**Hotel delivery robot**

**Who needs it and why**
- Hotels lose night staff to trips from the lobby to guest rooms.
- They want a wheeled indoor robot with one closed cabin. It takes an order up by lift, hands it to the guest and returns to charge by itself.

**Volume and price**
- 2,000 a year.
- A middle-priced product: cost matters, but so does a finish that suits a lobby.

**The order**
- Payload 10 kg.
- Must take a bag or box 250 mm wide, 280 mm high and 220 mm deep.
- Cabin floor at least 450 mm up, so that guests need not stoop far.
- 0.4 litre of spilt drink stays in the cabin on a level floor.
- The cabin stays locked on the way, also without power. Its door must not trap a hand.

**Size and mass**
- At most 600 mm wide, 650 mm long and 1,050 mm high, to share a lift with guests.
- At most 50 kg empty.

**Driving**
- At least 1 m/s on carpet and hard floors.
- Crosses lift sills of 10 mm and ramps of 1:12, loaded.
- Turns round inside a lift and calls the lift by radio.
- Runs 8 hours on a charge and recharges within 8 hours.

**Safety and handling**
- Emergency stop to IEC 60947-5-5, in a 22.3 mm panel hole. It stops the robot within 1 m from full speed.
- After any stop the robot stands still, on a ramp too.
- Must notice people, furniture and stairs. A bump at 0.3 m/s does no damage.
- A guest may lean on the top with 200 N. Staff may tilt the robot by hand with 150 N.
- Staff can push it when it is dead.

**Service**
- A technician isolates the battery and changes fuses without taking the body apart.

**Design reasoning**

**What corridor and lift ask**

I plan for 45 kg empty and 55 kg loaded, which is 540 N. A 1:12 ramp takes 540/12 = 45 N, and rolling takes about 11 N more. The sill is harder. A 75 mm castor meeting a 10 mm step needs 0.93 of its load as push, since the contact lies 43° from the vertical. With about 154 N on the front pair, that is 143 N.

**Two driven wheels in the middle, four castors at the corners**

Steered wheels need a turning circle that a lift doesn't offer. Two driven wheels 380 mm apart on the centre line turn the robot on the spot. One castor at each end would be cheaper, but sideways lean would then rest on the wheel springs. Four castors at ±120 and ±184 mm carry it instead.

Rigid wheels would hang in the air when castors stand on a sill, so each wheel rides on four parallel 60 mm links with ±15 mm of travel. Two springs of 2.2 N/mm, squeezed by 21 mm, give 92 N. The wheel unit's own weight adds 37 N, so each tyre presses with 129 N. Springs of 1.85 N/mm would leave 115 N a tyre and more weight on the castors: at friction of 0.6 the tyres would grip with 138 N, and a sill would ask nearly 160 N.

Still stiffer springs would grip better but unload the castors. These keep about 183 N on them when the robot is empty, which is the worst case. With the centre of mass estimated 295 mm up and the castor contacts 162 mm ahead, the rear pair lifts at 183 × 162/295 = 100 N of braking. I cap braking at 90 N.

**Motors inside the wheels**

A gearmotor beside each wheel would have to fit between wheel and battery, where 87 mm is left and the suspension block already stands. I use frameless direct-drive motors inside 170 mm wheels. At 135 rpm they give 1.2 m/s. The ramp needs 56 N × 0.085 m / 2 = 2.4 Nm a wheel against 7 Nm rated. The sill needs 6.1 Nm against a 14 Nm peak.

The 15 mm C45 axle is clamped on a flat, which takes the torque. With half the loaded weight, 270 N, acting 36 mm outside the clamp, its bored and flatted section sees about 35 MPa, a tenth of C45's yield. Two 6002 bearings, with a static rating of about 2.8 kN each, have ample capacity at that load.

Hub and cover are A380 die castings with turned seats, and the rubber tyre is vulcanised on. Axle blocks are sawn from an extruded section and milled, which suits 4,000 a year. Links are stamped, then reamed for their bushes.

**A slot for the lidar**

A lidar on top would take the screen's place and look over low furniture. One set in the front wall would see only ahead. I split the body from the base instead, with a 25 mm slot starting 252 mm above the floor. Three 20 mm steel posts carry the body through it. Every cable that crosses the slot runs in the rear post's collar, so the lidar has one wide blind spot, behind.

Two depth cameras under the top, sonars, and five sensors that look down for stairs complete the view. Two of the five stand outside and behind the rear castors, since the robot backs into its dock and no camera looks that way.

**A door that stays inside the body**

A hinged door as wide as the cabin would swing some 300 mm into the corridor or against the guest. A curved leaf that revolves between shell and cabin needs no room outside. The price is cabin width: 292 mm in a body of 470 mm.

The leaf hangs from a steel carrier on two 6001 bearings, and its foot runs in acetal tracks. It turns 100° in 2.5 s. A stepper with a gearbox drives a 24-tooth pinion against a sector of a 324-tooth gear, a ratio of 13.5. That gives 9 Nm rated and 12 Nm peak. Starting the leaf and its carrier, 1.44 kg together, takes well under 1 Nm, so the rest is for friction.

At its edge the peak is 12/0.205 = 59 N, too much to leave to the motor's stall. A light curtain over the opening and a soft edge that switches at 10 N reverse the door. A sprung bolt drops into the carrier and lifts only under current.

The carrier's wide part sweeps about 200° in all, so the four pillars under the head plate stand outside that arc. This leaves the plate's front right without a pillar.

A separate lip across the cabin's mouth holds the spill. Moulded in one with the liner, it would block the core that draws out forward.

**Skins, plates and their processes**

At 2,000 a year the curved skins repay injection moulds. Thermoforming would need trimming and added bosses for every screw. Skins are ABS; door, door frame and top cover are PC-ABS. The body shell hangs from its top flange and ends 2 mm above the lower pan, which takes up shrinkage and frame tolerance. Metal bushes carry the machine screws' force through the plastic.

The frame is laser-cut plate and sawn aluminium profile, which need no tools except the profile's die. The chassis is 6 mm steel, low down where its mass steadies the robot.

**Bumps, stops and power**

At 0.3 m/s the loaded robot brings ½ × 55 × 0.3² = 2.5 J. The bumper slides 11 mm. After 2 mm it meets two buffers of 80 N/mm, which peak near 890 N when they share the 2.5 J. At a corner one buffer may have to take it all, and can: ½ × 80 × 9² = 3.2 J. With a slide of 8 mm it would take only 1.4 J. At full speed the energy is sixteen times larger, so there the sensors must act first. Over floor that the camera has not seen, the robot keeps to 0.3 m/s.

The stop button cuts the drive supply, and relays join the motor phases through resistors. This brakes without power but gives drag, not a hold. A spring-applied brake on each wheel would hold, at the cost of two more brakes and their release gear. I left them out and accepted creep on ramps, but each wheel must get one: 2 × 3 Nm/0.085 m = 71 N holds against 45 N. They must close only once the robot has slowed, and release by hand; room for them is still to be found, as hub and clamp stand 8 mm apart. A latching release button opens the brake circuits, so that staff can push a dead robot.

The 25.2 V, 30 Ah pack holds 756 Wh. One of 20 Ah would last 8.4 hours at a mean 60 W, but miss 8 hours once it had lost 5% of its capacity. The 42 cells of 5 Ah, 21 mm thick and 70 mm long, stand six by seven on about 132 × 154 mm, which leaves room for the protection board in a case of 150 × 230 × 85 mm. They weigh 2.9 kg of the pack's 4.4 kg. Two strips at the rear charge it at 5 A.

**Assembly and service**

Suspension, posts, skirts, castors and battery go onto the chassis first, then the tray with its electronics and the deck. The body frame, cabin, door drive and head plate follow. The shell is lowered over them, then the top cover goes on. Base walls and rear hatch close last, after wiring is tried.

Two screws free the hatch. Behind it are all six blade fuses, the battery's plug and the main board. With the base walls off, battery, drivers and wheels come out while the body stays on.

**Check against the brief**

- Size: met, 518 × 569 × 920 mm over skirt and bumper.
- Mass: met by estimate, 45 kg; to be weighed.
- Order size: met. The cabin is 292 × 323 mm and about 245 mm deep behind the light curtain.
- Payload of 10 kg: included in the sums for ramp, sill, axle and bump; the cabin's feet are to be tested.
- Cabin floor: met, 498 mm at its lowest.
- Spill: met, about 0.5 litre.
- Speed and ramp: met on hard floors, 1.2 m/s and 2.4 Nm of 7 Nm. Carpet is to be tested.
- Turning in a lift: met, on the spot, in a circle of about 600 mm. Lift radio: fitted, to be tested.
- Sill: not shown. The sum leaves 8% at a guessed friction of 0.6, before the other wheels' rolling drag. The tyres' grip has to be measured, and a grippier rubber chosen if it falls short. Two tyres at 129 N grip with 155 to 206 N at friction of 0.6 to 0.8, against 0.93 × 154 = 143 N needed. On a slippery floor the robot needs its 0.3 m/s run-up. Braking lifts the rear castors at 100 N, close to the cap of 90 N, so the height of the centre of mass is to be measured.
- Running time: met by sum. 756 Wh less 20% for age gives 10 hours at an estimated mean of 60 W. It gives 8 hours at 75 W, which leaves 15 W to hold the missing brakes open; both draws are to be measured. Recharge: 30 Ah/5 A = 6 hours, plus the final taper; met if the electronics sleep meanwhile. Finding the dock is to be tested.
- Emergency stop: the button is bought to IEC 60947-5-5 and fits the standard hole. I estimate 0.75 m on the level; to be tested. Down a ramp the 1 m is missed, as drag alone never brings the robot to rest; the distance with wheel brakes has to be worked out. Its reach is missed: it sits 144 mm above the floor, so a hand must stoop for it. It must move up within a standing person's reach; where has to be worked out, as its contacts take 47 mm behind the panel and the shell must still pass down over the frame.
- Standing still: missed on a ramp without drive power. Loaded on 1:12 it creeps at an estimated 0.075 m/s. This stays open until the wheels have brakes; till then it may park only on the level.
- Pushing when dead: met on the level by the release button.
- Door: locked without power, met; a dead robot therefore keeps the order. Reversal is to be tested.
- Sensing people, furniture and stairs: to be tested. When the robot backs, the rear castors touch the floor 47 mm short of where their stair sensors look, and braking from 0.3 m/s takes 2.5 J/90 N = 28 mm. Until the castors have swung round, that lead is only 3 mm, so the robot backs its first 150 mm at 0.05 m/s. A castor that swings outward hides its sensor for some 40 mm of this way. Until that is tried at a stair's edge, the robot must not start to back near one.
- Bump: met by energy at the front bumper, 2.5 J of 6.5 J when hit squarely and of 3.2 J on one buffer. Its 3 mm bracket sees 890 × 27/189 = 127 MPa of 235 MPa. The rear skirt, and the walls above 60 mm, take a blow without buffers: not shown, so their stress must be worked out or buffers added. A bump at one corner, where one buffer takes most of it, is to be tested.
- Leaning with 200 N: to be tested. The worst place is the front right peg, 135 mm from the nearest support of the 3 mm head plate, which gives roughly 90 MPa over a 200 mm strip, where 5052-H32 yields at 193 MPa. That strip alone would sag about 5 mm, more than the shell's 2 mm gap above the pan, so the plate needs a rib there. The sag there is to be measured too.
- Tilting with 150 N: to be tested. The steel grip plate sees 150 × 65/137 = 71 MPa, but its two pillars stand in one row. So 150 N × 65 mm = 9.8 Nm pries at their M4 screws and the head plate; the stress there is to be calculated, or a second row added.
- Service: met, two screws.
- Price: not costed. Whether the finish suits a lobby is to be judged on the first mouldings.

**It still creeps, and its stop button sits too low**

The model that follows has no wheel brakes yet, and its stop button is still down in the base. The head plate's rib is missing too. All three hold up its release.

design.py (build123d, millimetres) builds the pieces and their assembly, and ends with product, the parts list, where each made piece names the folder of its shop programs. Its other words: bodies: what moves as one, the first standing still; joins: how the copies of a body hold; joints: a tree, each at 0 in the pose drawn; stops: copies that meet at the end of a range; loops: pins that close a linkage; couples: gears, screws, belts and cables; followers: pushed along until they touch; rolls: how it runs on the floor; springs: their two ends; cables: drawn only; order: each copy with the way it comes from, and how far; show: about six seconds of the product at work; along: threaded on before the wire is fixed; bends: pressed aside as the other moves; carries: the load of its use; yearly: how many are made in a year; spec: the ratings, loads, sizes and flows of such a product; drives: what moves each axis; tools: tool points with their payload. Part 1 of 4:

FILE: design.py
"""Hotel delivery robot: two sprung hub motors, four castors, a lidar slot, and one cabin behind a revolving door."""
import functools
import math

from build123d import *


# ---- Plans: half width, half length, radii of sides, ends and corners. An "out" is a distance outside BODY_PLAN.
BODY_PLAN = (235, 255, 410, 370, 140)
PLATEAU_PLAN, PLATEAU_Y = (158, 156, 330, 300, 100), -3
WALL, SEAM = 3, 0.4

# ---- Base, outside
SKIRT_Z, SKIRT_TOP, SKIRT_OUT, SKIRT_LEDGE = 32, 60, 24, -4
BASE_Z, BASE_TOP, BASE_OUT, BASE_TOP_OUT, BASE_ROUND = 60.5, 252, 20, 15, 15
DECK_OUT = -6.5
STOP_Z, STOP_SEAT_Y, STOP_WELL_D = 144, -237, 46  # the head stays 3 behind the bumper when that is pressed right in
SONAR_X, SONAR_Z, SONAR_D, SONAR_SEAT_Y = 17, 198, 19, -267.5
SONAR_FIELD, SONAR_FIELD_DEPTH = (64, 30), 1  # the sunk oval round both sonars
POSTS, COLLAR_D = [(-160, -150), (160, -150), (0, 190)], 30
DUCT_L, DUCT_W = 110, 36  # the rear post's collar also takes the harness
STRIP_L, STRIP_W, STRIP_T, STRIP_Z, STRIP_SEAT_Y, STRIP_SCREW_X = 100, 12, 3, (112, 147), 264, 40  # charging strips
STRIP_SLEEVE_D, STRIP_WASHER = 6, (9, 3.2, 0.8)  # brass sleeves through the wall carry the screws' force and the current
VENT_X, VENT_Z = 90, 208

# ---- Body, outside
PAN_Z, PAN_TOP, PAN_GAP = 277, 296, 2  # the shell hangs from its flange; the gap takes up its shrinkage and the frame's stack
PAN_RIM, PAN_COLLAR_H = PAN_TOP - PAN_GAP, 6
LEAN = 2  # body and door narrow upward by this angle
BODY_WALL = 4.4  # thick enough to fill from one gate
SHOULDER_Z, CREST_Z, CREST_OUT = 880, 905, -45.5
SILL_Y, SILL_Z, SILL_SLOPE = -247, 483, 12
JAMB_X, JAMB_SPLAY, JAMB_LEAN, WINDOW_R = 175, 20, 2.5, 42  # JAMB_X holds at SILL_Y, SILL_Z
GRILLE_Z, GRILLE_D, GRILLE_PITCH, GRILLE_RISE, GRILLE_COLUMNS, GRILLE_ROWS = 354, 2.2, 8, 6, 35, 4
FIELD_Z, FIELD_TOP, FIELD_Y, FIELD_TOP_Y, FIELD_T, FIELD_GLUE = 305, 828, 174, 156, 0.5, 0.05
SERVICE_Z, SERVICE_W, SERVICE_H, SERVICE_MAGNET_X, SERVICE_SEAT_Y = 780, 140, 64, 56, 220
HATCH_Z, HATCH_W, HATCH_H, HATCH_T, HATCH_LEDGE = 388, 310, 136, 2.5, 3  # at the rear, over the main board
SPRUE_Z, SPRUE_D = HATCH_Z + HATCH_H / 2 - 2, 6  # the shell is filled at the hatch's upper ledge

# ---- Top and door, outside
HEIGHT, LEDGE_Z = 920, 909
BROW_R, BROW_Y, BROW_Z, BROW_RUN, BROW_X = 250, 52, 875, 16, 148  # an arc about (0, BROW_Y)
BROW_ROUND, CHEEK_ROUND, TAB_ROOT_ROUND = 8, 5, 16
LIGHT_H = 8
TAB_W, TAB_Y, TAB_Z, TAB_TOP = 116, 272, 894, 908.4
SCREEN_Y, SCREEN_W, SCREEN_L, GLASS_W, GLASS_L, GLASS_T = -33, 172, 108, 212, 138, 2
CAMERA_WINDOW_W, CAMERA_WINDOW_H, CAMERA_WINDOW_Z = 170, 25, 891  # flush and black
DOOR_R, DOOR_Z, DOOR_TOP, DOOR_ROUND = 205, 481, 864, 9

# ---- Chassis
CHASSIS_Z, CHASSIS_T, CHASSIS_OUT = 78, 6, 12
CHASSIS_TOP = CHASSIS_Z + CHASSIS_T
CASTOR_X, CASTOR_Y, CASTOR_D, CASTOR_TRAIL = 120, 184, 75, 22  # as far fore and aft as they can swivel inside the skirt
CASTOR_STEM, CASTOR_COLLAR, CASTOR_ROOM = (10, 20), (24, 2.5), 60
SHELL_FEET = [(88, 231), (182, 170)]  # these and the hangers stand in each quarter
HANGERS, HANGER_L = [(73, 247), (205, 112)], 25
BUMPER_TRAVEL, BUMPER_RIB_Y, BUMPER_PAD_Y, BUMPER_RIB_T, BUMPER_RIB_Z, BUMPER_WEB_X = 11, -252, -262, 2.4, 37, (36, 49, 62)
FEELER_W, FEELER_T, FEELER_Y, FEELER_Z, FEELER_ENDS = 126, 3, -224, 33, (-187, -268)  # the bracket behind the bumper
FEELER_TOP = FEELER_Z + FEELER_T
FEELER_SCREWS, FEELER_CABLE_Y = [(-45, -207), (45, -207)], -238
BUMPER_SPRING_X, BUMPER_SPRING_Z, BUMPER_SPRING_D, BUMPER_SPRING_WIRE, BUMPER_SPRING_COILS, BUMPER_SPRING_FREE = 41, 48, 6.5, 0.7, 22, 46
BUMPER_BUFFER_X, BUMPER_BUFFER = 54, (16, 3.8, 36)  # 80 N/mm each, after 2 of free way: one alone takes 3.2 J, and the loaded robot brings 2.5 J at 0.3 m/s
SWITCH_X, SWITCH_Y, SWITCH_HOLES = 24, -263, 9.5  # ahead of the bumper's rib, which holds them pressed: a bump, a lost bumper or a broken lead opens them
LEVER_PRESSED, LEVER_FREE = 2.5, 14
CLIFF_Y, CORNER_CLIFF, CLIFF_HOLES, CLIFF_EYE = -261, (161, -209), 15, 8  # one sensor in the middle of the front, and one outside and beyond each castor
POST_D, POST_THREAD = 20, 18

# ---- Hub motor, along its axle from the middle of the tyre outward
TRACK, WHEEL_D, TYRE_W = 380, 170, 46
AXLE_Z = WHEEL_D / 2
HUB_R, HUB_IN, HUB_OUT, HUB_WALL, TYRE_LIP = 70, -22, 23, 3.5, 2
ROTOR_R, ROTOR_IN, ROTOR_OUT, MAGNET_R, POLES = 66, -17, 14, 56, 30
STATOR_R, STACK_IN, STACK_OUT, SLOTS = 55.5, -11, 13, 27
WHEEL_BEARING, BEARING_AT, BEARING_BOSS_R = (15, 32, 9), 10, 20  # 6002, each side of the middle
SEAL_D, SEAL_W, COVER_IN, COVER_T, COVER_SCREW_R = 26, 7, -28, 4, 62.5
AXLE_D, AXLE_END, AXLE_FLAT, AXLE_BORE, AXLE_BORE_END = 15, -76, 6, 7, -9
COLLAR_R, STATOR_SEAT_D, STATOR_SEAT_IN = 10, 17, -1
COLLAR_IN = 0.2 - BEARING_AT  # end float, so that the cover's screws don't preload the bearings
KEY_W, KEY_L, KEY_AT, KEY_FLOOR = 5, 10, 4.3, 5.5
LEAD_SLOT_W, LEAD_SLOT_L, LEAD_SLOT_AT = 6, 16, -10

# ---- Suspension: a parallelogram of four links each side
CLAMP_X, CLAMP_W, CLAMP_HALF, CLAMP_SCREWS, CAP_H = 134, 40, 19, (24, 26), 16
CLAMP_GAP, CLAMP_THREAD = 0.5, 14
LINK_L, LINK_W, LINK_T, PIN_D, BUSH_D, BUSH_L = 60, 18, 4, 8, 10, 5.5
SEAT_RISE, SEAT_FOOT, SEAT_BOLT_Y = 25, 12, -13
PIVOT_Y, PIVOT_Z = -28, (CHASSIS_TOP + SEAT_RISE, CHASSIS_Z - SEAT_RISE)
SEAT_Y = PIVOT_Y - LINK_L
PIN_GRIP, PIN_PLAY = CLAMP_W + 2 * BUSH_L + 0.4, 0.04
TRAVEL = 15
BRACKET_W, BRACKET_T, BRACKET_Z, BRACKET_FOOT, BRACKET_END, BRACKET_SCREW_Z = 52, 4, CHASSIS_TOP + 6.8 + TRAVEL, 46, 68, 57
SPRING_X, SPRING_Y = 13, 52
SPRING_D, SPRING_WIRE, SPRING_COILS, SPRING_L, SPRING_FREE = 22, 2, 9.25, 55, 76  # 2.2 N/mm: 92 N and its own 37 N press each tyre down; the castors keep half of the loaded weight
SPRING_Z = BRACKET_Z + BRACKET_T

# ---- Battery and board tray
BATTERY, BATTERY_Y, BATTERY_SOCKET_X = (150, 230, 85), 40, 50  # it lies aft, which steadies the robot in braking and lightens the front castors
BATTERY_RODS = (164, 216, 0, -8)
BATTERY_STOPS = [(x, BATTERY_Y + way * y) for x, y in ((0, 125), (-85, 85), (85, 85)) for way in (-1, 1)]
TRAY_Z, TRAY_T, TRAY_X, TRAY_FRONT, TRAY_REAR = 176, 3, 150, -128, 165
TRAY_TOP = TRAY_Z + TRAY_T
MOTOR_LEAD_AT, MOTOR_LEAD_D, LEAD_GRIP_D = (96, 12), 5, 10
MOTOR_LEAD_BOW, MOTOR_LEAD_ROOM = 45, 16  # between axle and tray the lead bows forward, with slack for the wheel's whole droop and room in the chassis to swing inboard
BATTERY_PAD = (100, 100, 10)  # the tray squeezes it by 3
FAN_Y, FAN_Z, FAN_SIZE, FAN_T, FAN_HOLES = 225, 216, 50, 15, 40
LIDAR_Y, LIDAR_Z, LIDAR_D, LIDAR_HOLES = -150, TRAY_TOP + 40, 56, 60
COMPUTER_Y, COMPUTER, COMPUTER_HOLES, COMPUTER_SOCKET_Z = 90, (116, 108, 30), (128, 80), TRAY_TOP + 13
DECK_SCREWS, DECK_SEAT_Z = [(x, y) for x in (-135, 135) for y in (-105, 150)], TRAY_TOP + 60

# ---- Boards: size, hole pattern, and each socket's plug, place and turn
# Two sockets take the same plug only if they have the same supply on the same pins.
PLUGS = {"Contact plug": ("JST XH", 2), "Sensor plug": ("JST XH", 3), "Signal plug": ("JST XH", 4), "Bus plug": ("JST XH", 5), "Head plug": ("JST XH", 6), "Stop plug": ("JST XH", 7),
         "Computer plug": ("JST XH", 8), "Speaker plug": ("JST PH", 2), "Fan plug": ("JST PH", 3), "Lamp plug": ("JST PH", 4), "Lock plug": ("JST PH", 5), "Stepper plug": ("JST PH", 6),
         "Charge plug": ("JST VH", 2), "Release plug": ("JST VH", 4), "Phase plug": ("Molex Mini-Fit Jr", 12), "Power plug": ("XT30", 2), "Battery plug": ("XT60", 2)}
PLUG_SERIES = {"JST XH": (2.5, 2.4, 5.8, 10, 3), "JST PH": (2, 1.9, 4.5, 8, 2), "JST VH": (3.96, 0, 8.5, 16.5, 10),
               "Molex Mini-Fit Jr": (2.1, 0.8, 9.6, 16, 9), "XT30": (5, 0.2, 5.2, 14, 15), "XT60": (7.2, 1.1, 8.1, 22, 30)}  # length a pin, length of the ends, width, height and amps
POWER_PINS = {"JST VH": 1.7, "XT30": 2.7, "XT60": 4.5}
BOARD_T, TRAY_STANDOFF, SHORT_STANDOFF = 1.6, 16, 8
MAIN_X, MAIN_SIZE, MAIN_HOLES = 10, (230, 120), [(x, y) for x in (-100, -20, 40, 120) for y in (-55, 55)]  # it stands upright behind the hatch, beside the harness; its y runs down
MAIN_SOCKETS = {"left bus": ("Bus plug", -84, 53), "rear sonar": ("Signal plug", -62, 53), "computer": ("Computer plug", -38, 53), "dock": ("Signal plug", -3, 53), "right bus": ("Bus plug", 21, 53),
                "left cliff": ("Sensor plug", -96, 38), "cliff": ("Sensor plug", -74, 38), "right cliff": ("Sensor plug", -52, 38), "fan": ("Fan plug", -24, 38), "stop": ("Stop plug", -1, 38),
                "left sonar": ("Signal plug", -94, 22), "right sonar": ("Signal plug", -72, 22), "left rear cliff": ("Sensor plug", -50, 22), "right rear cliff": ("Sensor plug", -32, 22), "left switch": ("Contact plug", -96, -34), "right switch": ("Contact plug", -78, -34),
                "door bus": ("Bus plug", -82, -50), "on": ("Contact plug", -56, -50), "speaker": ("Speaker plug", -6, -50), "battery": ("Battery plug", 100, -50, 180),
                "door": ("Head plug", 55, 52), "left drive": ("Power plug", 74, 52, 180), "right drive": ("Power plug", 92, 52, 180), "charge": ("Charge plug", 57, 18)}
MAIN_BRACKET_Y, MAIN_BRACKET_FOOT, MAIN_BRACKET_FEET = 124, 30, [(MAIN_X + x, 142) for x in (-95, 0, 95)]
DRIVER_X, DRIVER_Y, DRIVER_SIZE, DRIVER_HOLES = 113, 82, (90, 124), [(x, y) for x in (-30, 30) for y in (-57, 57)]
DRIVER_SOCKETS = {"supply": ("Power plug", 18, -55, 180), "motor": ("Phase plug", 0, -12), "bus": ("Bus plug", 0, 56), "release": ("Release plug", -39, -36, 270)}
DOOR_BOARD_Y, DOOR_BOARD_SIZE, DOOR_BOARD_HOLES = 78, (140, 70), [(x, y) for x in (-65, 65) for y in (-30, 30)]
DOOR_SOCKETS = {"supply": ("Head plug", -51, 28), "bus": ("Bus plug", -33, 28), "lamp": ("Lamp plug", -16, 28), "left beam": ("Sensor plug", 0, 28), "right beam": ("Sensor plug", 16, 28),
                "motor": ("Stepper plug", 32, 28), "radio": ("Signal plug", 50, 28), "light": ("Sensor plug", -32, -28), "edge": ("Contact plug", -16, -28), "shut": ("Sensor plug", 0, -28),
                "open": ("Sensor plug", 32, -28), "lock": ("Lock plug", 48, -28)}
LED_BOARD_R, LED_BOARD_HALF, LED_SCREW_ANGLES, LEDS = (224, 245.5), 35, (-30, 0, 30), 24  # its LEDs shine out over the edge, 3 behind the light strip
LED_SCREW_R, LED_LEAD_ANGLE = 228.5, -24

# ---- Frame of the body
FLOOR_Z, FLOOR_T, FLOOR_OUT = 290, 4, -12
PAN_SCREW_OUT, FLOOR_SLOT, FLOOR_SLOT_X = -20, (38, 28), 33
PROFILE, UPRIGHT_THREAD, SHORT_UPRIGHTS = 20, 16, [(x, y) for x in (-142, 142) for y in (-184, 184)]
TALL_UPRIGHTS = [(-167, -62), (167, -62), (-85, 150), (85, 150)]
SHELF_Z, SHELF_OUT, TOP_PLATE_Z, TOP_PLATE_R, HEAD_Z, HEAD_OUT, PLATE_T = 473, -18, 835, 195, 878, -52, 3
SHELF_TOP, TOP_PLATE_TOP, HEAD_TOP = SHELF_Z + PLATE_T, TOP_PLATE_Z + PLATE_T, HEAD_Z + PLATE_T
HEAD_PILLARS = [(-150, -100), (-172, 10), (-62, 172), (62, 172)]
HEAD_FRONT_R = 242  # about the brow's centre
FLANGE_Z, FLANGE_OUT, FLANGE_FRONT = HEAD_TOP + 15, -72, -95
SHELL_PILLARS, TAB_PILLARS = [(x, y) for y in (-70, 70) for x in (-166, 166)], [(-40, 191), (40, 191)]
FLANGE_SCREWS = SHELL_PILLARS + TAB_PILLARS
TAB_PLATE_W, TAB_PLATE_ENDS, TAB_PLATE_Z, TAB_SCREWS = 100, (183, 266), FLANGE_Z - PLATE_T, [(-30, 256), (30, 256)]
COVER_SCREWS, COVER_SEAT_Z = [(x, SCREEN_Y + y) for x in (-100, 100) for y in (-58, 58)], HEAD_TOP + 30
PEG_D, PEG_NECK, PEG_BULB, PEG_NOSE, PEG_THREAD = 14, 8, 9.4, 13, 8
GROMMET_D, PEG_GROMMET_D, GROMMET_LIP, LEAD_BORE = 14, 16, 2, 6  # a peg's bulb squeezes its grommet's wall by 18% as it passes
HARNESS_AT, HARNESS_D, HEAD_HARNESS_AT, HARNESS_TIES = (-122, 150), 35, (-112, 128), (600, 780)
BAY_RUN_Z = FLOOR_Z + 22  # cables cross the lower bay under the main board
SPEAKER_Y, SPEAKER_HOLES, SPEAKER_BRACKET_T, SPEAKER_FEET = -236, 42, 3, [(-20, -217), (20, -217)]
PANEL_Y, PANEL_W, PANEL_BUTTON_X = 200, 140, 30  # the service panel, a flange of the top plate
CAMERA_R, CAMERA_ANGLE, CAMERA_HOLES = 232, 10.5, 50
FRONT_CAMERA, FLOOR_CAMERA = (74, 18, 0, 8), (40, 22, 30, 4)  # width, height, tilt and lens; the floor camera looks out close under the window's top, down to 52 degrees
RADIO_AT, RADIO_HOLES, LIFT_AERIAL_Y, DECK_AERIAL_AT = (10, 152), 46, 132, (185, 26)

# ---- Cabin
CABIN_W, CABIN_H, CABIN_Z, CABIN_BACK, CABIN_ROUND, CABIN_DRAFT = 292, 323, 664, 125, 10, 0.7
LINER_SCREW_Z, FRONT_PADS, MIDDLE_PADS = (556, 756), [(x, -160) for x in (-100, 0, 100)], [(-55, -30), (55, -30)]
LINER_PADS, PAD_WASHER = FRONT_PADS + MIDDLE_PADS, 1.6  # washers raise the middle pads by the floor's draft
BEAM_Y, BEAM_Z, BEAM_D, LAMP_Z, LAMP_D = -126, 540, 10, 795, 20
CURTAIN, BEAMS, BEAM_PITCH = (13, 296, 4), 15, 20  # a light curtain over the whole height of the opening
LIP_TOP, LIP_T = 506, 4  # the lip keeps half a litre in the cabin, where it can be wiped out

# ---- Door drive; angles count from straight ahead
DOOR_HALF, DOOR_OPEN = 50, 100
DOOR_FLANGE_R, DOOR_SCREW_R, DOOR_SCREW_ANGLES = 176, 184, (-43, -15, 15, 43)
CARRIER_Z = DOOR_TOP - WALL - PLATE_T
MODULE, RACK_TEETH, PINION_TEETH, BACKLASH = 1, 324, 24, 0.3
RACK_R, PINION_X = MODULE * RACK_TEETH / 2, MODULE * (RACK_TEETH + PINION_TEETH) / 2
RACK_SPAN, RACK_H, RACK_SCREW_R, RACK_SCREW_ANGLES = (-13, 85), 8, 150, (-8, 24, 56, 88)  # the span in teeth
PINION_Z, PINION_HUB_D, PINION_HUB_H, PINION_FACE, MOTOR_SHAFT, MOTOR_HOLES = 839.5, 16, 8, 8, 6, 28  # the pinion is set below its shaft's end: the carrier and the door's screws pass over it
DOOR_BEARING, DOOR_HUB_Z, DOOR_HUB_H, DOOR_HUB_D, DOOR_HUB_FLANGE, DOOR_HUB_HOLES = (12, 28, 8), 841, 26, 36, (56, 6), 46  # 6001
SPINDLE_FOOT_D, SPINDLE_THREAD, CIRCLIP_GROOVE = 16, 11, (11.5, 1.1)
TRACK_FROM, TRACK_ARC, TRACK_SCREW_R, TRACK_SCREW_ANGLES = -53, 103, 206, (8, 51.5, 95)
DOOR_STOP_D, DOOR_STOP_H, DOOR_STOP_THREAD, BUFFER_D, TRACK_PLAY = 10, 18, 8, 15, 1
END_SENSOR_R, MAGNET = 76, (10, 3)
LOCK_R, LOCK_ANGLE, LOCK_D, LOCK_H, LOCK_NOSE, BOLT_D, BOLT_PLAY, LOCK_STROKE = 139, 70, 22, 30, 17, 6, 1.5, 5
EDGE_Z, EDGE_TOP, EDGE_NOSE, EDGE_LAP, EDGE_WALL = 488, 850, 7, 6, 0.8  # the soft sensing edge on the side of the door that closes
CARRIER_HALF, EDGE_LEAD_D, EDGE_TIE_R, EDGE_TIE, EDGE_TIE_INSET = DOOR_HALF - 2, 2.4, (170, 115, 62), (2.5, 1), 5  # its lead is tied along the carrier's edge

# ---- ISO metric threads: pitch and clearance hole
PITCH = {2: 0.4, 3: 0.5, 4: 0.7, 5: 0.8, 6: 1, 8: 1.25, 10: 1.5}
CLEAR = {2: 2.4, 3: 3.4, 4: 4.5, 6: 6.6, 8: 9, 10: 11}
TIGHT = 0.01  # a side, in the seats of wheel bearings and stator; half as much for the door's bearings
SETTING = 1.5  # what a slot is longer than its hole
CLINCH_HOLE = 4.2  # for M3 self-clinching standoffs
LIMITERS, LIMITER_FLANGE, DOOR_LIMITER_FLANGE = {3: (5, 7), 4: (6, 9)}, 1, 2  # sleeve and flange of the bushes that carry a machine screw's force through plastic
LIMITER_HOLE = {size: sleeve + 0.2 for size, (sleeve, _) in LIMITERS.items()}

UP, DOWN = (Align.CENTER, Align.CENTER, Align.MIN), (Align.CENTER, Align.CENTER, Align.MAX)
CUT, KEEP = Mode.SUBTRACT, Mode.INTERSECT
FAR = 1000


def tan(degrees):
    return math.tan(math.radians(degrees))


def bearing_at(radius, degrees):
    """The place at an angle from straight ahead, counted the way the door opens."""
    return radius * math.sin(math.radians(degrees)), -radius * math.cos(math.radians(degrees))


def both_sides(places, way=1):
    return [(side * x, way * y) for x, y in places for side in (-1, 1)]


def quarters(places):
    return both_sides(places, -1) + both_sides(places)


def square(across, along, x=0, y=0):
    """The corners of a hole pattern."""
    return [(x + i * across / 2, y + j * along / 2) for i in (-1, 1) for j in (-1, 1)]


def on_circle(radius, angles, x=0, y=0):
    return [(x + u, y + v) for u, v in (bearing_at(radius, a) for a in angles)]


def level(z):
    return Plane.XY.offset(z)


def ahead(y, z=0, x=0):
    """An upright plane that faces forward."""
    return Plane((x, y, z), (1, 0, 0), (0, -1, 0))


def astern(y, z=0, x=0):
    return Plane((x, y, z), (-1, 0, 0), (0, 1, 0))


def block(x0, x1, y0, y1, z0, z1):
    return Solid.make_box(x1 - x0, y1 - y0, z1 - z0, Plane((x0, y0, z0)))


def contour(corners, closed=True):
    """Lines through corners (u, v); a corner (u, v, r) is rounded."""
    points, runs = [Vector(c[:2]) for c in corners], []
    for k, (corner, p) in enumerate(zip(corners, points)):
        if len(corner) < 3:
            runs.append([p])
            continue
        a, b = (points[k - 1] - p).normalized(), (points[(k + 1) % len(points)] - p).normalized()
        half = math.acos(a.dot(b)) / 2
        reach, rise = corner[2] / math.tan(half), corner[2] / math.sin(half) - corner[2]
        runs.append([p + a * reach, p + (a + b).normalized() * rise, p + b * reach])
    found = []
    for k, run in enumerate(runs):
        if len(run) == 3:
            found.append(Edge.make_three_point_arc(*run))
        if (closed or k + 1 < len(runs)) and (run[-1] - runs[(k + 1) % len(runs)][0]).length > 1e-6:
            found.append(Edge.make_line(run[-1], runs[(k + 1) % len(runs)][0]))
    return found


def outline(corners):
    face = Face(Wire(contour(corners)))
    return face if face.normal_at().Z > 0 else -face


def inset(profile, wall):
    """The profile a wall further in."""
    points = [Vector(c[:2]) for c in profile]
    inward = [Vector(0, 0, 1).cross(b - a).normalized() for a, b in zip(points, points[1:])]
    moved = []
    for corner, p, m, n in zip(profile, points, inward[:1] + inward, inward + inward[-1:]):
        q = p + (m + n) * (wall / (1 + m.dot(n)))
        moved.append((q.X, q.Y, *[r - math.copysign(1, m.cross(n).Z) * wall for r in corner[2:]]))
    return moved


def plan_arcs(plan):
    """The eight tangent arcs of a plan: centre, radius, first angle, last angle."""
    half_w, half_l, side_r, end_r, corner_r = plan
    side, end = Vector(half_w - side_r, 0), Vector(0, half_l - end_r)
    span, way = (end - side).length, (end - side).normalized()
    along = ((side_r - corner_r) ** 2 - (end_r - corner_r) ** 2 + span ** 2) / (2 * span)
    corner = side + way * along + Vector(-way.Y, way.X) * math.sqrt((side_r - corner_r) ** 2 - along ** 2)
    a, b = (math.degrees(math.atan2((corner - c).Y, (corner - c).X)) for c in (side, end))
    half = [(side, side_r, -a, a), (corner, corner_r, a, b), (end, end_r, b, 180 - b), (Vector(-corner.X, corner.Y), corner_r, 180 - b, 180 - a)]
    return half + [(-c, r, first + 180, last + 180) for c, r, first, last in half]


def plan_face(out, plan=BODY_PLAN):
    return Face(Wire([Edge.make_circle(r + out, Plane(c), first, last) for c, r, first, last in plan_arcs(plan)]))


def skin(profile, plan=BODY_PLAN, ring=False):
    """A profile of (out, z) carried round the plan: a full body, or a ring if the profile is a closed section."""
    walls = []
    for centre, radius, first, last in plan_arcs(plan):
        way = Vector(1, 0).rotate(Axis.Z, first)
        section = Plane(centre + way * radius, way, way.cross(Vector(0, 0, 1)))
        walls += [Face.revolve(section * edge, last - first, Axis(centre, (0, 0, 1))) for edge in contour(profile, ring)]
    lids = [] if ring else [Pos(0, 0, z) * plan_face(out, plan) for out, z in (profile[0], profile[-1])]
    return Solid(Shell(Face.sew_faces(walls + lids)[0])).fix()


def turned(corners, first=0, last=360, y=0):
    """A section of (radius, z) swung about an upright axis; angles count from straight ahead."""
    return Pos(0, y) * Rot(0, 0, first - 90) * Solid.revolve(Plane.XZ * outline(corners), last - first, Axis.Z)


def flared(plane, width, height, radius, depth, draft):
    """A rounded pad that widens by the draft angle as it leaves the plane."""
    with BuildPart() as pad:
        with BuildSketch(plane):
            RectangleRounded(width, height, radius)
        extrude(amount=depth, taper=-draft)
    return pad.part


def cone(plane, diameter, depth, draft):
    return Solid.make_cone(diameter / 2, diameter / 2 + depth * tan(draft), depth, plane)


def spin(corners, mode=Mode.ADD):
    """Feature: a section of (radius, z) revolved about the piece's axis."""
    revolve(Plane.XZ * outline(corners), Axis.Z, mode=mode)


def holes(diameter, places):
    """Sketch feature: round holes."""
    with Locations(places):
        Circle(diameter / 2, mode=CUT)


def tapped(size, depth):
    """Feature: a blind thread, drilled three pitches deeper."""
    Cylinder(size / 2, depth, align=DOWN, mode=CUT)
    Cylinder(round(size - PITCH[size], 1) / 2, depth + 3 * PITCH[size], align=DOWN, mode=CUT)


def folded(corners, thickness):
    """The section (y, z) of bent sheet that lies left of the line; each inside radius is one thickness."""
    points = [Vector(c) for c in corners]
    radii = [thickness * (2 if (b - a).cross(c - b).Z > 0 else 1) for a, b, c in zip(points, points[1:], points[2:])]
    line = [corners[0], *((*c, r) for c, r in zip(corners[1:], radii)), corners[-1]]
    return outline(line + inset(line, thickness)[::-1])


PAN_RIBS = [Pos(centre) * Rot(0, 0, first) * Pos(radius + PAN_SCREW_OUT, 0) for centre, radius, first, _ in plan_arcs(BODY_PLAN)]
PAN_SCREWS = [tuple(rib.position)[:2] for rib in PAN_RIBS]
HATCH_SEATS = [astern(y + PROFILE / 2 + LIMITER_FLANGE, HATCH_Z, x) for x, y in SHORT_UPRIGHTS if y > 0]


def body_out(z):
    return -(z - PAN_Z) * tan(LEAN)


def door_radius(z):
    return DOOR_R + (DOOR_TOP - z) * tan(LEAN)


BASE_PROFILE = [(BASE_OUT, BASE_Z), (BASE_TOP_OUT, BASE_TOP - 3, BASE_ROUND), (DECK_OUT + SEAM + 0.4, BASE_TOP)]
SKIRT_PROFILE = [(SKIRT_OUT, SKIRT_Z), (SKIRT_OUT - 0.6, SKIRT_TOP, 5.5), (SKIRT_LEDGE, SKIRT_TOP)]
PAN_PROFILE = [(-30, PAN_Z), (body_out(PAN_TOP) - 0.6, PAN_Z, 10), (body_out(PAN_TOP), PAN_RIM)]
BODY_PROFILE = [(body_out(PAN_TOP), PAN_TOP), (body_out(SHOULDER_Z), SHOULDER_Z, 50), (-34, CREST_Z - 2, 20), (CREST_OUT, CREST_Z)]
LEDGE_PROFILE = [(CREST_OUT - 1, FLANGE_Z + WALL + SEAM), (CREST_OUT - 1.4, LEDGE_Z, 5), (-70, LEDGE_Z)]
PLATEAU_PROFILE = [(12, LEDGE_Z - 2), (0, HEIGHT, 4), (-20, HEIGHT)]
BODY_INSIDE = [(-BODY_WALL, PAN_TOP), inset(BODY_PROFILE, BODY_WALL)[1], (-36.7, CREST_Z - 5.8, 10), (CREST_OUT + 3, CREST_Z - 4.7), (CREST_OUT + 2.6, FLANGE_Z)]


@functools.cache
def body_form(depth=0):
    """All that lies deeper than depth under the body's skin."""
    return skin(inset(BODY_PROFILE, depth))


@functools.cache
def doorway(depth=0):
    """The splayed opening from the body's skin to the door, narrowed by depth."""
    with BuildPart() as opening:
        add(block(-250, 250, SILL_Y - 40, -100, SILL_Z - 60, FAR))
        split(bisect_by=Plane((0, SILL_Y, SILL_Z), z_dir=(0, -tan(SILL_SLOPE), 1)).offset(depth))
        for side in (-1, 1):
            split(bisect_by=Plane((side * JAMB_X, SILL_Y, SILL_Z), z_dir=(-side, -tan(JAMB_SPLAY), tan(JAMB_LEAN))).offset(depth))
        corners = opening.faces().sort_by(Axis.Z)[0].edges().sort_by(Axis.X)
        fillet([corners[0], corners[-1]], WINDOW_R - depth)
    return opening.part


def door_form(out, low=DOOR_Z - 40, high=HEIGHT):
    """The cone on which the door turns, widened by out."""
    return turned([(0, low), (door_radius(low) + out, low), (door_radius(high) + out, high), (0, high)], 180, 540)


def brow_radius(z):
    return BROW_R - (z - BROW_Z) * BROW_RUN / (LEDGE_Z - BROW_Z)


def brow_form(depth=0, low=BROW_Z - 10, high=HEIGHT + 5):
    return turned([(0, low), (brow_radius(low) - depth, low), (brow_radius(high) - depth, high), (0, high)], -70, 70, BROW_Y)


def between_cheeks(wider=0):
    """The room between the two cheeks that flank the brow."""
    half = BROW_X + wider
    return Solid.extrude(ahead(-100) * outline([(half, BROW_Z - 1), (half + 1, LEDGE_Z + 1), (-half - 1, LEDGE_Z + 1), (-half, BROW_Z - 1)]), (0, -150, 0))


def before_brow():
    """The room ahead of the brow; brow and cheeks roll over into the ledge."""
    low, high = LEDGE_Z - 0.4, LEDGE_Z + 0.2
    cheek = [(BROW_X, BROW_Z - 1), (BROW_X + (low - BROW_Z + 1) / (LEDGE_Z - BROW_Z + 2), low, CHEEK_ROUND), (BROW_X + CHEEK_ROUND + 4, high)]
    room = Solid.extrude(ahead(-100) * outline(cheek + [(-x, *rest) for x, *rest in cheek[::-1]]), (0, -150, 0))
    brow = [(0, BROW_Z - 10), (brow_radius(BROW_Z - 10), BROW_Z - 10), (brow_radius(low), low, BROW_ROUND), (brow_radius(low) - BROW_ROUND, LEDGE_Z + 0.5), (0, LEDGE_Z + 0.5)]
    return room - turned(brow, -70, 70, BROW_Y)


def tab_form(depth=0):
    """The tab behind the top, by which staff push and pull the robot."""
    flank = [(TAB_W / 2 + 33, 188), (TAB_W / 2 + 7.5, 209, TAB_ROOT_ROUND), (TAB_W / 2, TAB_Y, 18)]
    with BuildPart() as tab:
        with BuildSketch(level(TAB_Z - depth)):
            add(outline(inset(flank + [(-x, *rest) for x, *rest in flank[::-1]], depth)))
        extrude(amount=TAB_TOP - TAB_Z)
        draft(tab.faces().sort_by(Axis.Z)[1:-1], level(TAB_Z - depth), 3)
        fillet(tab.edges().group_by(Axis.Z)[-1].sort_by(Axis.Y)[1:], 2.8 - depth)
    return tab.part


def camera_opening(gap=0):
    return flared(ahead(-160, CAMERA_WINDOW_Z), CAMERA_WINDOW_W - 2 * gap, CAMERA_WINDOW_H - 2 * gap, 5 - gap, 50, 1)


def service_opening(gap=0):
    return flared(astern(SERVICE_SEAT_Y, SERVICE_Z), SERVICE_W - 2 * gap, SERVICE_H - 2 * gap, 10 - gap, 30, 2)


def hatch_opening(gap=0):
    return flared(astern(HATCH_SEATS[0].origin.Y, HATCH_Z), HATCH_W - 2 * gap, HATCH_H - 2 * gap, 10 - gap, 65, 2)


def tab_slot():
    return flared(astern(SERVICE_SEAT_Y - 5, TAB_PLATE_Z + PLATE_T / 2), TAB_PLATE_W + 2, PLATE_T + 0.2, 0.8, 25, 1)


def cabin_form(out=0):
    return flared(ahead(CABIN_BACK + out, CABIN_Z), CABIN_W + 2 * out, CABIN_H + 2 * out, CABIN_ROUND + out, 380 + 2 * out, CABIN_DRAFT)


# ---------------------------------------------------------------- shells and covers

def skirt_end(way, travel):
    return Plane((0, way * (travel + SEAM), SKIRT_Z), z_dir=(0, way, -tan(1)))


def hanger_slots(way, travel):
    return [flared(Plane((x, y - travel / 2, CHASSIS_Z - HANGER_L)), 6.4, 6.1 + travel, 2.9, 8, 1) for x, y in both_sides(HANGERS, way)]


def skirt_half(way, travel):
    """Half of the skirt, ahead (-1) or behind (1), with ears whose slots take the hangers."""
    hangers = both_sides(HANGERS, way)
    with BuildPart() as skirt:
        with Locations((0, way * travel)):
            add(skin(SKIRT_PROFILE + inset(SKIRT_PROFILE, WALL)[:0:-1] + [(SKIRT_OUT - WALL, SKIRT_Z)], ring=True))
        split(bisect_by=skirt_end(way, travel))
        with BuildSketch(level(SKIRT_TOP)):
            for x, y in hangers:
                with Locations(Location((x, y), math.degrees(math.atan2(y, x))) * Pos(4, 0)):
                    SlotCenterToCenter(8, 22)
            with Locations([(x, y - travel / 2) for x, y in hangers]):  # covers the whole length of the slots
                RectangleRounded(15, 15 + travel, 5)
        extrude(amount=-WALL)
        with BuildSketch(level(SKIRT_TOP)):  # room for the castors to swivel
            with Locations(both_sides([(CASTOR_X, CASTOR_Y + travel)], way)):
                Circle(CASTOR_ROOM)
        extrude(amount=-WALL, mode=CUT)
        with BuildSketch(level(SKIRT_TOP - WALL)):  # rims that lie on the hangers' heads
            with Locations([(x, y - travel / 2) for x, y in hangers]):
                RectangleRounded(11, 11 + travel, 5)
        extrude(amount=CHASSIS_Z - HANGER_L - SKIRT_TOP + WALL)
        add(hanger_slots(way, travel), mode=CUT)
    return skirt.part


def make_bumper():
    inner, outer, under = BUMPER_WEB_X[0], BUMPER_WEB_X[-1], SKIRT_TOP - WALL
    runs = [(0, BUMPER_RIB_Y, 2 * inner)] + [(side * (inner + outer) / 2, BUMPER_PAD_Y, outer - inner) for side in (-1, 1)]
    with BuildPart() as bumper:
        with BuildSketch(level(under)):  # a rib for the switches and two pads for springs and buffers, which webs tie to the wall
            for x, y, length in runs:
                with Locations((x, y)):
                    Rectangle(length + BUMPER_RIB_T, BUMPER_RIB_T, align=(Align.CENTER, Align.MAX))
            with Locations(both_sides([(x, BUMPER_RIB_Y if x == inner else BUMPER_PAD_Y) for x in BUMPER_WEB_X])):
                Rectangle(BUMPER_RIB_T, 40, align=(Align.CENTER, Align.MAX))
        extrude(amount=BUMPER_RIB_Z - under, taper=0.6)
        add(flared(Plane((0, BUMPER_RIB_Y, BUMPER_RIB_Z)), 32, 10, 1, 6, -3), mode=CUT)  # the leads pass under the rib
        add(Pos(0, -BUMPER_TRAVEL) * skin(inset(SKIRT_PROFILE, WALL / 2)), mode=KEEP)
        with BuildSketch(level(under)):  # the ledge reaches back over them
            with Locations((0, BUMPER_RIB_Y + 1)):
                RectangleRounded(2 * HANGERS[0][0] - 10, 16, 1, align=(Align.CENTER, Align.MAX))
        extrude(amount=WALL)
        add(skirt_half(-1, BUMPER_TRAVEL))
    return bumper.part


def make_rear_skirt():
    return skirt_half(1, 0)


def base_half(way):
    """Half of the base wall, ahead (-1) or behind (1), with hollow feet that stand on the chassis plate."""
    with BuildPart() as half:
        for x, y in both_sides(SHELL_FEET, way):
            add(flared((astern if way > 0 else ahead)(y - way * 4.5, CHASSIS_TOP, x), 8.5, 28, 2, 70, 1))
            add(cone(Plane((x, y, CHASSIS_TOP)), 2.9, 12, -0.6), mode=CUT)
            add(flared(Plane((x, y + way * 44, CHASSIS_TOP)), 5, 80, 1, 12, -1.5), mode=CUT)
        split(bisect_by=level(CHASSIS_TOP))
        add(skin(inset(BASE_PROFILE, WALL / 2)), mode=KEEP)
        add(skin(BASE_PROFILE + inset(BASE_PROFILE, WALL)[:0:-1] + [(BASE_OUT - WALL, BASE_Z)], ring=True))
        split(bisect_by=Plane((0, way * SEAM / 2, 0), z_dir=(0, way, 0)))
    return half.part


BASE_WELLS = [(ahead(STOP_SEAT_Y, STOP_Z), STOP_WELL_D, 22.3)] + [(ahead(SONAR_SEAT_Y, SONAR_Z, x), SONAR_D + SEAM, 16) for x in (-SONAR_X, SONAR_X)]
REAR_WELLS = [(astern(-SONAR_SEAT_Y, SONAR_Z, x), SONAR_D + SEAM, 16) for x in (-SONAR_X, SONAR_X)]


def wells(found):
    """Feature: sunk flat seats in the base wall, each with its panel hole."""
    for seat, diameter, hole in found:
        add(cone(seat.offset(-WALL), diameter + 2 * WALL, 40, 2) & skin(inset(BASE_PROFILE, WALL / 2)))
        add([cone(seat, diameter, 40, 2), Solid.make_cylinder(hole / 2, 2 * WALL, seat.offset(-2 * WALL))], mode=CUT)


def sonar_field(out=0):
    width, height = (size + 2 * out for size in SONAR_FIELD)
    return flared(ahead(SONAR_SEAT_Y + 1, SONAR_Z), width, height, height / 2 - 1, 10, 10) - skin(inset(BASE_PROFILE, SONAR_FIELD_DEPTH + out))


def make_base_front():
    with BuildPart() as shell:
        add(base_half(-1))
        add(sonar_field(), mode=CUT)
        wells(BASE_WELLS)  # for the stop button (IEC 60947-5-1: 22.3 hole) and the sonars
    return shell.part


def strip_recess(out=0):
    return flared(astern(STRIP_SEAT_Y - out, sum(STRIP_Z) / 2), STRIP_L + 10 + 2 * out, 60 + 2 * out, 6 + out, 20, 10)


def vent_slots():
    return [flared(ahead(275, VENT_Z + 8 * row, x), 54, 3, 1.4, 45, 1) for x in (-VENT_X, VENT_X) for row in range(-2, 3)]


def make_base_rear():
    with BuildPart() as shell:
        add(base_half(1))
        add(strip_recess(WALL) & skin(inset(BASE_PROFILE, WALL / 2)))  # holds and insulates the charging strips
        add(strip_recess(), mode=CUT)
        with BuildSketch(astern(STRIP_SEAT_Y)):
            with Locations([(x, z) for x in (-STRIP_SCREW_X, STRIP_SCREW_X) for z in STRIP_Z]):
                Circle(STRIP_SLEEVE_D / 2 + 0.2)
        extrude(amount=-WALL, mode=CUT)
        wells(REAR_WELLS)  # for the rear sonar and the dock sensor
        add(vent_slots(), mode=CUT)  # air inlet and fan outlet
    return shell.part


def make_deck():
    under, rise = BASE_TOP - WALL, PAN_Z - SEAM - BASE_TOP
    with BuildPart() as deck:
        add(skin([(DECK_OUT - 3, under), (DECK_OUT - 2.6, under - 4), (DECK_OUT + 5.5, under - 4), (DECK_OUT + 5.4, under - 1.5), (DECK_OUT + 0.2, under - 1.5), (DECK_OUT, BASE_TOP)]))
        for z, wall, mode in ((BASE_TOP, 0, Mode.ADD), (under, 2.5, CUT)):  # collars hide the posts in the slot
            with BuildSketch(level(z)):
                with Locations(POSTS[:2]):
                    Circle(COLLAR_D / 2 - wall)
                with Locations(POSTS[2]):
                    SlotOverall(DUCT_L - 2 * wall, DUCT_W - 2 * wall)
            extrude(amount=rise + 2 * wall, taper=1.5, mode=mode)
        for x, y in DECK_SCREWS:  # wells keep the screw heads out of the lidar's plane
            add(cone(Plane((x, y, DECK_SEAT_Z)), 14.5, under + 1 - DECK_SEAT_Z, 2))
            add(cone(Plane((x, y, DECK_SEAT_Z + WALL)), 10, 12, 2), mode=CUT)
        with Locations([(x, y, BASE_TOP) for x, y in DECK_SCREWS]):
            Hole(LIMITER_HOLE[4] / 2)
        with Locations((0, LIDAR_Y, BASE_TOP)):
            Hole(LIDAR_D / 2 + 1.5)
    return deck.part


def make_body_pan():
    lip = -BODY_WALL - SEAM
    lead_in = skin([(-30, PAN_Z + 2), (-2, PAN_Z + 2, 9), (-1.2, PAN_RIM - SEAM), (lip, PAN_RIM - SEAM), (lip - 0.2, PAN_TOP + 3), (lip - 2, PAN_TOP + 6)])
    lead_in -= skin([(FLOOR_OUT + 1, FLOOR_Z - 0.5), (FLOOR_OUT + 1.3, PAN_TOP + 10)])
    with BuildPart() as pan:
        add(skin(PAN_PROFILE + [(-WALL, PAN_RIM), (-WALL - 0.5, PAN_Z + WALL, 7), (-30, PAN_Z + WALL)]))
        for rib in PAN_RIBS:  # eight ribs centre the body shell and let it slide up and down
            add(flared(Plane(rib * Pos(12, 0, PAN_Z + 1)), 20, 2.4, 0.5, 30, -0.7) & lead_in)
        for x, y in PAN_SCREWS:
            add(cone(Plane((x, y, PAN_Z + WALL)), 7.6, FLOOR_Z - PAN_Z - WALL, -1))
            add(cone(Plane((x, y, PAN_Z + 2.2)), 2.7, 12, 0.6), mode=CUT)
        for wall, draft, mode in ((2.4, 1, Mode.ADD), (0, -1, CUT)):  # collars round the openings keep drips out of the base
            with BuildSketch(level(PAN_Z)):
                with Locations(POSTS[:2]):
                    Circle(POST_D / 2 + 1 + wall)
                with Locations(POSTS[2]):
                    SlotOverall(DUCT_L - 6 + 2 * wall, DUCT_W - 6 + 2 * wall)
            extrude(amount=WALL + PAN_COLLAR_H, taper=draft, mode=mode)
    return pan.part


def make_body_shell(drilled=True):
    with BuildPart() as shell:
        add(skin([(CREST_OUT + 1, FLANGE_Z), (CREST_OUT + 1, FLANGE_Z + WALL), (FLANGE_OUT + 0.2, FLANGE_Z + WALL), (FLANGE_OUT, FLANGE_Z)], ring=True))  # it hangs by this flange
        split(bisect_by=astern(FLANGE_FRONT))
        with Locations([(x, y, FLANGE_Z) for x, y in FLANGE_SCREWS]):
            Hole(LIMITER_HOLE[4] / 2)
        add(skin(BODY_PROFILE + [(CREST_OUT - 0.4, FLANGE_Z)] + BODY_INSIDE[::-1], ring=True))
        add(doorway(-0.1), mode=CUT)
        with BuildSketch(ahead(-200, GRILLE_Z)):  # loudspeaker grille
            for row in range(GRILLE_ROWS):
                with Locations((0, (row - (GRILLE_ROWS - 1) / 2) * GRILLE_RISE)):
                    with GridLocations(GRILLE_PITCH, 0, GRILLE_COLUMNS - row % 2, 1):
                        Circle(GRILLE_D / 2)
        extrude(amount=60, mode=CUT)
        add([service_opening(), tab_slot(), hatch_opening(HATCH_LEDGE) - cone(astern(SERVICE_SEAT_Y, SPRUE_Z), 2 * SPRUE_D, 40, -1)], mode=CUT)
        if drilled:
            add(Solid.make_cylinder(SPRUE_D / 2, 40, astern(SERVICE_SEAT_Y, SPRUE_Z)), mode=CUT)  # the sprue is drilled out of its lug
        add(hatch_opening() - body_form(HATCH_T + 0.2), mode=CUT)  # the hatch lies flush in this step
    return shell.part


def make_side_field():
    """The die-cut film that forms the tall dark field on each side."""
    slant = (FIELD_Y - FIELD_TOP_Y) / (FIELD_TOP - FIELD_Z)
    with BuildPart() as field:
        add(skin([(body_out(z) + FIELD_GLUE + out, z) for out, z in ((0, FIELD_Z), (FIELD_T, FIELD_Z), (FIELD_T, FIELD_TOP), (0, FIELD_TOP))], ring=True))
        split(bisect_by=Plane.YZ)
        for way in (-1, 1):
            split(bisect_by=Plane((0, way * FIELD_Y, FIELD_Z), z_dir=(0, -way, -slant)))
    return field.part


def make_service_cover():
    """Two magnets keep it over the power button, the brake release and the debug port"""
    with BuildPart() as cover:
        add(service_opening(SEAM) & body_form())
        add(body_form(WALL), mode=CUT)
        add(flared(astern(SERVICE_SEAT_Y, SERVICE_Z - SERVICE_H / 2), 24, 10, 4, 30, -2), mode=CUT)  # finger notch
        for x in (-SERVICE_MAGNET_X, SERVICE_MAGNET_X):
            seat = astern(SERVICE_SEAT_Y + MAGNET[1], SERVICE_Z, x)
            add(cone(seat, MAGNET[0], 30, 1) & body_form(WALL / 2))
            add(cone(seat, MAGNET[0] - 3.2, 30, -1) & body_form(WALL - 0.3), mode=CUT)
    return cover.part


def make_rear_hatch():
    """Covers the fuses, the battery's plug and the main board. Its nuts slide in the uprights, so that it finds its place in the shell"""
    with BuildPart() as hatch:
        add(hatch_opening(SEAM) & body_form())
        add(body_form(HATCH_T), mode=CUT)
        for seat in HATCH_SEATS:
            add(cone(seat, 13, 40, 1) & body_form(HATCH_T / 2))
            add([cone(seat.offset(WALL), 9, 40, 1), Solid.make_cylinder(LIMITER_HOLE[4] / 2, WALL, seat)], mode=CUT)
    return hatch.part


def make_door_frame():
    with BuildPart() as frame:
        add(doorway() & body_form())
        add(doorway(WALL), mode=CUT)
        add(door_form(2), mode=CUT)
        add(skin([(CREST_OUT - 20, BROW_Z - LIGHT_H - 3), (CREST_OUT - 0.5, BROW_Z - LIGHT_H - 1), (CREST_OUT - 0.5, HEIGHT)]), mode=CUT)  # room for the top cover
    return frame.part


DOOR_PROFILE = [(door_radius(DOOR_Z), DOOR_Z), (DOOR_R, DOOR_TOP, DOOR_ROUND), (DOOR_FLANGE_R, DOOR_TOP)]
DOOR_EDGES = [Plane((0, 0, DOOR_TOP), z_dir=(*bearing_at(1, side * (DOOR_HALF - 90)), -tan(0.7))) for side in (-1, 1)]


def make_door():
    with BuildPart() as door:
        add(turned(DOOR_PROFILE + inset(DOOR_PROFILE, WALL)[:0:-1] + [(door_radius(DOOR_Z) - WALL, DOOR_Z)], -60, 60))
        for edge in DOOR_EDGES:
            split(bisect_by=edge)
        with Locations([(x, y, DOOR_TOP) for x, y in on_circle(DOOR_SCREW_R, DOOR_SCREW_ANGLES)]):
            Hole(LIMITER_HOLE[3] / 2)
    return door.part


def make_top_cover():
    glass_seat = Plane((0, SCREEN_Y, HEIGHT - GLASS_T))
    with BuildPart() as cover:
        add(skin(LEDGE_PROFILE))
        add(tab_form() - tab_form(2.5) - body_form(-SEAM))
        add(tab_form(0.5) & skin([(CREST_OUT - 0.9, LEDGE_PROFILE[0][1]), (CREST_OUT - 0.75, TAB_TOP - 2)]))
        with Locations((0, PLATEAU_Y)):
            add(skin(PLATEAU_PROFILE, PLATEAU_PLAN))
            add(skin([(10, LEDGE_Z - 4), (-1.3, HEIGHT - WALL)], PLATEAU_PLAN), mode=CUT)
        add(skin([(CREST_OUT - 3.7, FLANGE_Z), (CREST_OUT - 4.3, LEDGE_Z - WALL, 2), (-60, LEDGE_Z - WALL)]), mode=CUT)
        chin = skin([(CREST_OUT - 2.4, BROW_Z), (CREST_OUT - 1.8, LEDGE_Z - 6), (CREST_OUT - 4, LEDGE_Z - 1.5)])
        add((between_cheeks(WALL) & chin) - brow_form(3.3))  # the brow and its cheeks
        add(before_brow(), mode=CUT)
        add(camera_opening(), mode=CUT)
        for x, y in TAB_SCREWS:  # bosses that stand on the tab plate
            add(cone(Plane((x, y, FLANGE_Z)), 6, TAB_TOP - FLANGE_Z - 2, 1))
            add(cone(Plane((x, y, FLANGE_Z)), 2.3, TAB_TOP - FLANGE_Z - 2, -0.6), mode=CUT)
        add(flared(glass_seat.offset(-2.2), GLASS_W + 4, GLASS_L + 4, 4, 2, 10))  # the touchscreen lies flush in a step
        add(flared(glass_seat, GLASS_W + SEAM, GLASS_L + SEAM, 2.2, 3, 2), mode=CUT)
        for x, y in COVER_SCREWS:  # wells under the glass for the pegs' screws
            add(cone(Plane((x, y, COVER_SEAT_Z)), 12, 6, 2))
            add(cone(Plane((x, y, COVER_SEAT_Z + WALL)), 8, 6, 2), mode=CUT)
        with BuildSketch(level(COVER_SEAT_Z)):
            with Locations(COVER_SCREWS):
                Circle(LIMITER_HOLE[3] / 2)
            with Locations((0, SCREEN_Y)):
                RectangleRounded(SCREEN_W + 12, SCREEN_L + 12, 2)
        extrude(amount=HEIGHT - COVER_SEAT_Z, mode=CUT)
    return cover.part


def make_camera_window():
    """Black, but clear to infrared."""
    with BuildPart() as window:
        add(camera_opening(0.1) & brow_form())
        add(brow_form(2.5, BROW_Z - 12), mode=CUT)
    return window.part


def make_light_strip():
    low = BROW_Z - LIGHT_H
    with BuildPart() as strip:
        add(turned([(BROW_R + 0.8, low), (BROW_R + 0.4, BROW_Z), (BROW_R - 2.6, BROW_Z), (BROW_R - 2.8, low)], -45, 45, BROW_Y))
        for side in (-1, 1):
            split(bisect_by=Plane((side * (BROW_X - 0.5), 0, low), z_dir=(-side, 0, -tan(2))))
    return strip.part

def make_cabin_liner():
    with BuildPart() as liner:
        add(cabin_form(WALL))
        add(flared(ahead(-100, CABIN_Z + CABIN_H / 2 + 11), CABIN_W - 20, 30, 3, 120, 1) - door_form(-8.5))  # a header hides the door drive
        add(door_form(-5.5), mode=KEEP)
        add(cabin_form(), mode=CUT)
        for x, y in TALL_UPRIGHTS[2:]:  # bosses that are screwed to the rear uprights
            for z in LINER_SCREW_Z:
                add(cone(ahead(y - PROFILE / 2, z, x), 8.6, 13, 1))
                add(flared(ahead(y - PROFILE / 2, z, x), PROFILE - 2, 2, 0.5, 13, 1))  # bridges the upright's slot
                add(cone(ahead(y - PROFILE / 2, z, x), 3.5, 13, -0.6), mode=CUT)
        add(cone(ahead(TALL_UPRIGHTS[2][1] - PROFILE / 2, CABIN_Z), 5.5, 13, 1))  # what stays of the sprue
        with Locations(ahead(CABIN_BACK, LAMP_Z)):
            Cylinder(LAMP_D / 2, 4 * WALL, mode=CUT)
        with Locations((0, BEAM_Y, BEAM_Z)):
            Cylinder(BEAM_D / 2, 2 * CABIN_W, rotation=(0, 90, 0), mode=CUT)
    return liner.part


def make_cabin_lip():
    """Cemented across the liner's front edge, it makes a tray of the floor."""
    outer, low = door_radius(LIP_TOP) - 6, LIP_TOP - 10
    with BuildPart() as lip:
        add(turned([(outer - LIP_T + 0.2, low), (outer - 0.2, low), (outer, LIP_TOP), (outer - LIP_T, LIP_TOP)], -DOOR_HALF, DOOR_HALF))
        add(cabin_form(-0.05), mode=KEEP)
    return lip.part


# ---------------------------------------------------------------- chassis and suspension

CASTORS = quarters([(CASTOR_X, CASTOR_Y)])
CORNER_CLIFFS = [Location((x, y, CHASSIS_TOP), math.copysign(45, -x * y)) for x, y in both_sides([CORNER_CLIFF]) + both_sides([CORNER_CLIFF], -1)]  # the front pair, then the rear
CLIFF_SCREWS = [tuple((place * Pos(side * CLIFF_HOLES / 2, 0)).position)[:2] for place in CORNER_CLIFFS for side in (-1, 1)]
SEAT_BOLTS = [(side * CLAMP_X + way * CLAMP_SCREWS[0] / 2, SEAT_Y + SEAT_BOLT_Y) for side in (-1, 1) for way in (-1, 1)]
GUIDE_BOLTS = [(side * CLAMP_X + way * SPRING_X, SPRING_Y) for side in (-1, 1) for way in (-1, 1)]


def make_chassis_plate():
    inner, middle, outer = CLAMP_X - BRACKET_W / 2 - 3, TRACK / 2 + COVER_IN - 2, BODY_PLAN[0] + 2 * CHASSIS_OUT
    reach, front, back, lead = WHEEL_D / 2 + 7, PIVOT_Y - 15, CLAMP_HALF + 12, MOTOR_LEAD_AT[0] - MOTOR_LEAD_ROOM
    with BuildPart() as plate:
        with BuildSketch() as shape:
            add(plan_face(CHASSIS_OUT))
            for side in (-1, 1):  # room for wheel, axle block and motor lead; it is open, so that the wheel comes out sideways
                add(outline([(side * x, y, 4) for x, y in ((inner, front), (middle, front), (middle, -reach), (outer, -reach), (outer, reach), (middle, reach), (middle, back), (inner, back),
                                                              (inner, 9), (lead, 9), (lead, -9), (inner, -9))]), mode=CUT)
            fillet([v for v in shape.vertices() if abs(v.X) > TRACK / 2 and abs(v.Y) < reach + 1], 4)
            holes(CLEAR[10], CASTORS)
            holes(CLEAR[8], GUIDE_BOLTS)
            holes(CLEAR[6], SEAT_BOLTS)
            holes(20, [(0, FEELER_CABLE_Y)])
            holes(CLEAR[4], quarters(SHELL_FEET))
            holes(5, quarters(HANGERS))
            holes(6, FEELER_SCREWS + BATTERY_STOPS + square(*BATTERY_RODS))
            holes(CLIFF_EYE, quarters([CORNER_CLIFF]))
            holes(2, CLIFF_SCREWS)
        extrude(amount=CHASSIS_T)
        with Locations([Plane((x, y, 0), z_dir=(0, 0, -1)) for x, y in POSTS]):  # ISO 10642 M8: the castors swivel under the heads
            CounterSinkHole(CLEAR[8] / 2, HEADS["ISO10642"][8][0] / 2, counter_sink_angle=90)
    return plate.part


def pin_bores(places):
    """Feature: reamed bores for link pins across a block, with a lead-in at both ends."""
    with Locations([Plane((side * CLAMP_W / 2, y, z), z_dir=(side, 0, 0)) for y, z in places for side in (-1, 1)]):
        CounterSinkHole(PIN_D / 2, PIN_D / 2 + 0.4, CLAMP_W / 2, 90)


def axle_block_section(stock=0):
    top, bottom, front = PIVOT_Z[0] - AXLE_Z + 9, PIVOT_Z[1] - AXLE_Z - 9, PIVOT_Y - 9
    with BuildSketch() as shape:
        add(outline([(front, bottom, 5), (CLAMP_HALF, bottom, 1), (CLAMP_HALF, -CLAMP_GAP, 1), (-CLAMP_HALF - 1, -CLAMP_GAP, 0.8), (-CLAMP_HALF - 1, top, 5), (front, top, 5)]))
        Circle(AXLE_D / 2 - stock, mode=CUT)
    return shape.face()


def make_axle_block():
    with BuildPart() as clamp:
        extrude(Plane.YZ * axle_block_section(), CLAMP_W / 2, both=True)
        pin_bores([(PIVOT_Y, z - AXLE_Z) for z in PIVOT_Z])
        with Locations([(x, y, -CLAMP_GAP) for x, y in square(*CLAMP_SCREWS)]):
            tapped(6, CLAMP_THREAD)
        with Locations([astern(CLAMP_HALF, BRACKET_SCREW_Z - AXLE_Z, side * CLAMP_SCREWS[0] / 2) for side in (-1, 1)]):
            tapped(6, CLAMP_THREAD)
    return clamp.part


def axle_cap_section():
    with BuildSketch() as shape:
        add(outline([(-CLAMP_HALF, CLAMP_GAP, 1), (CLAMP_HALF, CLAMP_GAP, 1), (CLAMP_HALF, CAP_H, 1), (-CLAMP_HALF, CAP_H, 1)]))
        with BuildSketch(mode=CUT):  # bears on the axle's flat, and so takes the motor's torque
            Circle(AXLE_D / 2 + 0.2)
            Rectangle(2 * AXLE_D, 2 * AXLE_FLAT, mode=KEEP)
    return shape.face()


def make_axle_cap():
    with BuildPart() as cap:
        extrude(Plane.YZ * axle_cap_section(), CLAMP_W / 2, both=True)
        with Locations([(x, y, CAP_H) for x, y in square(*CLAMP_SCREWS)]):
            Hole(CLEAR[6] / 2)
    return cap.part


def link_seat_section():
    toe = SEAT_BOLT_Y - 6.5
    return outline([(toe, 0, 1), (9, 0, 1), (9, SEAT_RISE + 9, 6), (-7, SEAT_RISE + 9, 6), (-7, SEAT_FOOT, 0.8), (toe, SEAT_FOOT, 1)])


def make_link_seat():
    with BuildPart() as seat:
        extrude(Plane.YZ * link_seat_section(), CLAMP_W / 2, both=True)
        pin_bores([(0, SEAT_RISE)])
        with Locations([(side * CLAMP_SCREWS[0] / 2, SEAT_BOLT_Y, SEAT_FOOT) for side in (-1, 1)]):
            Hole(CLEAR[6] / 2)
    return seat.part


def make_link():
    with BuildPart() as link:
        with BuildSketch():
            SlotCenterToCenter(LINK_L, LINK_W)
            holes(BUSH_D, both_sides([(LINK_L / 2, 0)]))  # H7, for flanged bushes 8 x 10
        extrude(amount=LINK_T)
    return link.part
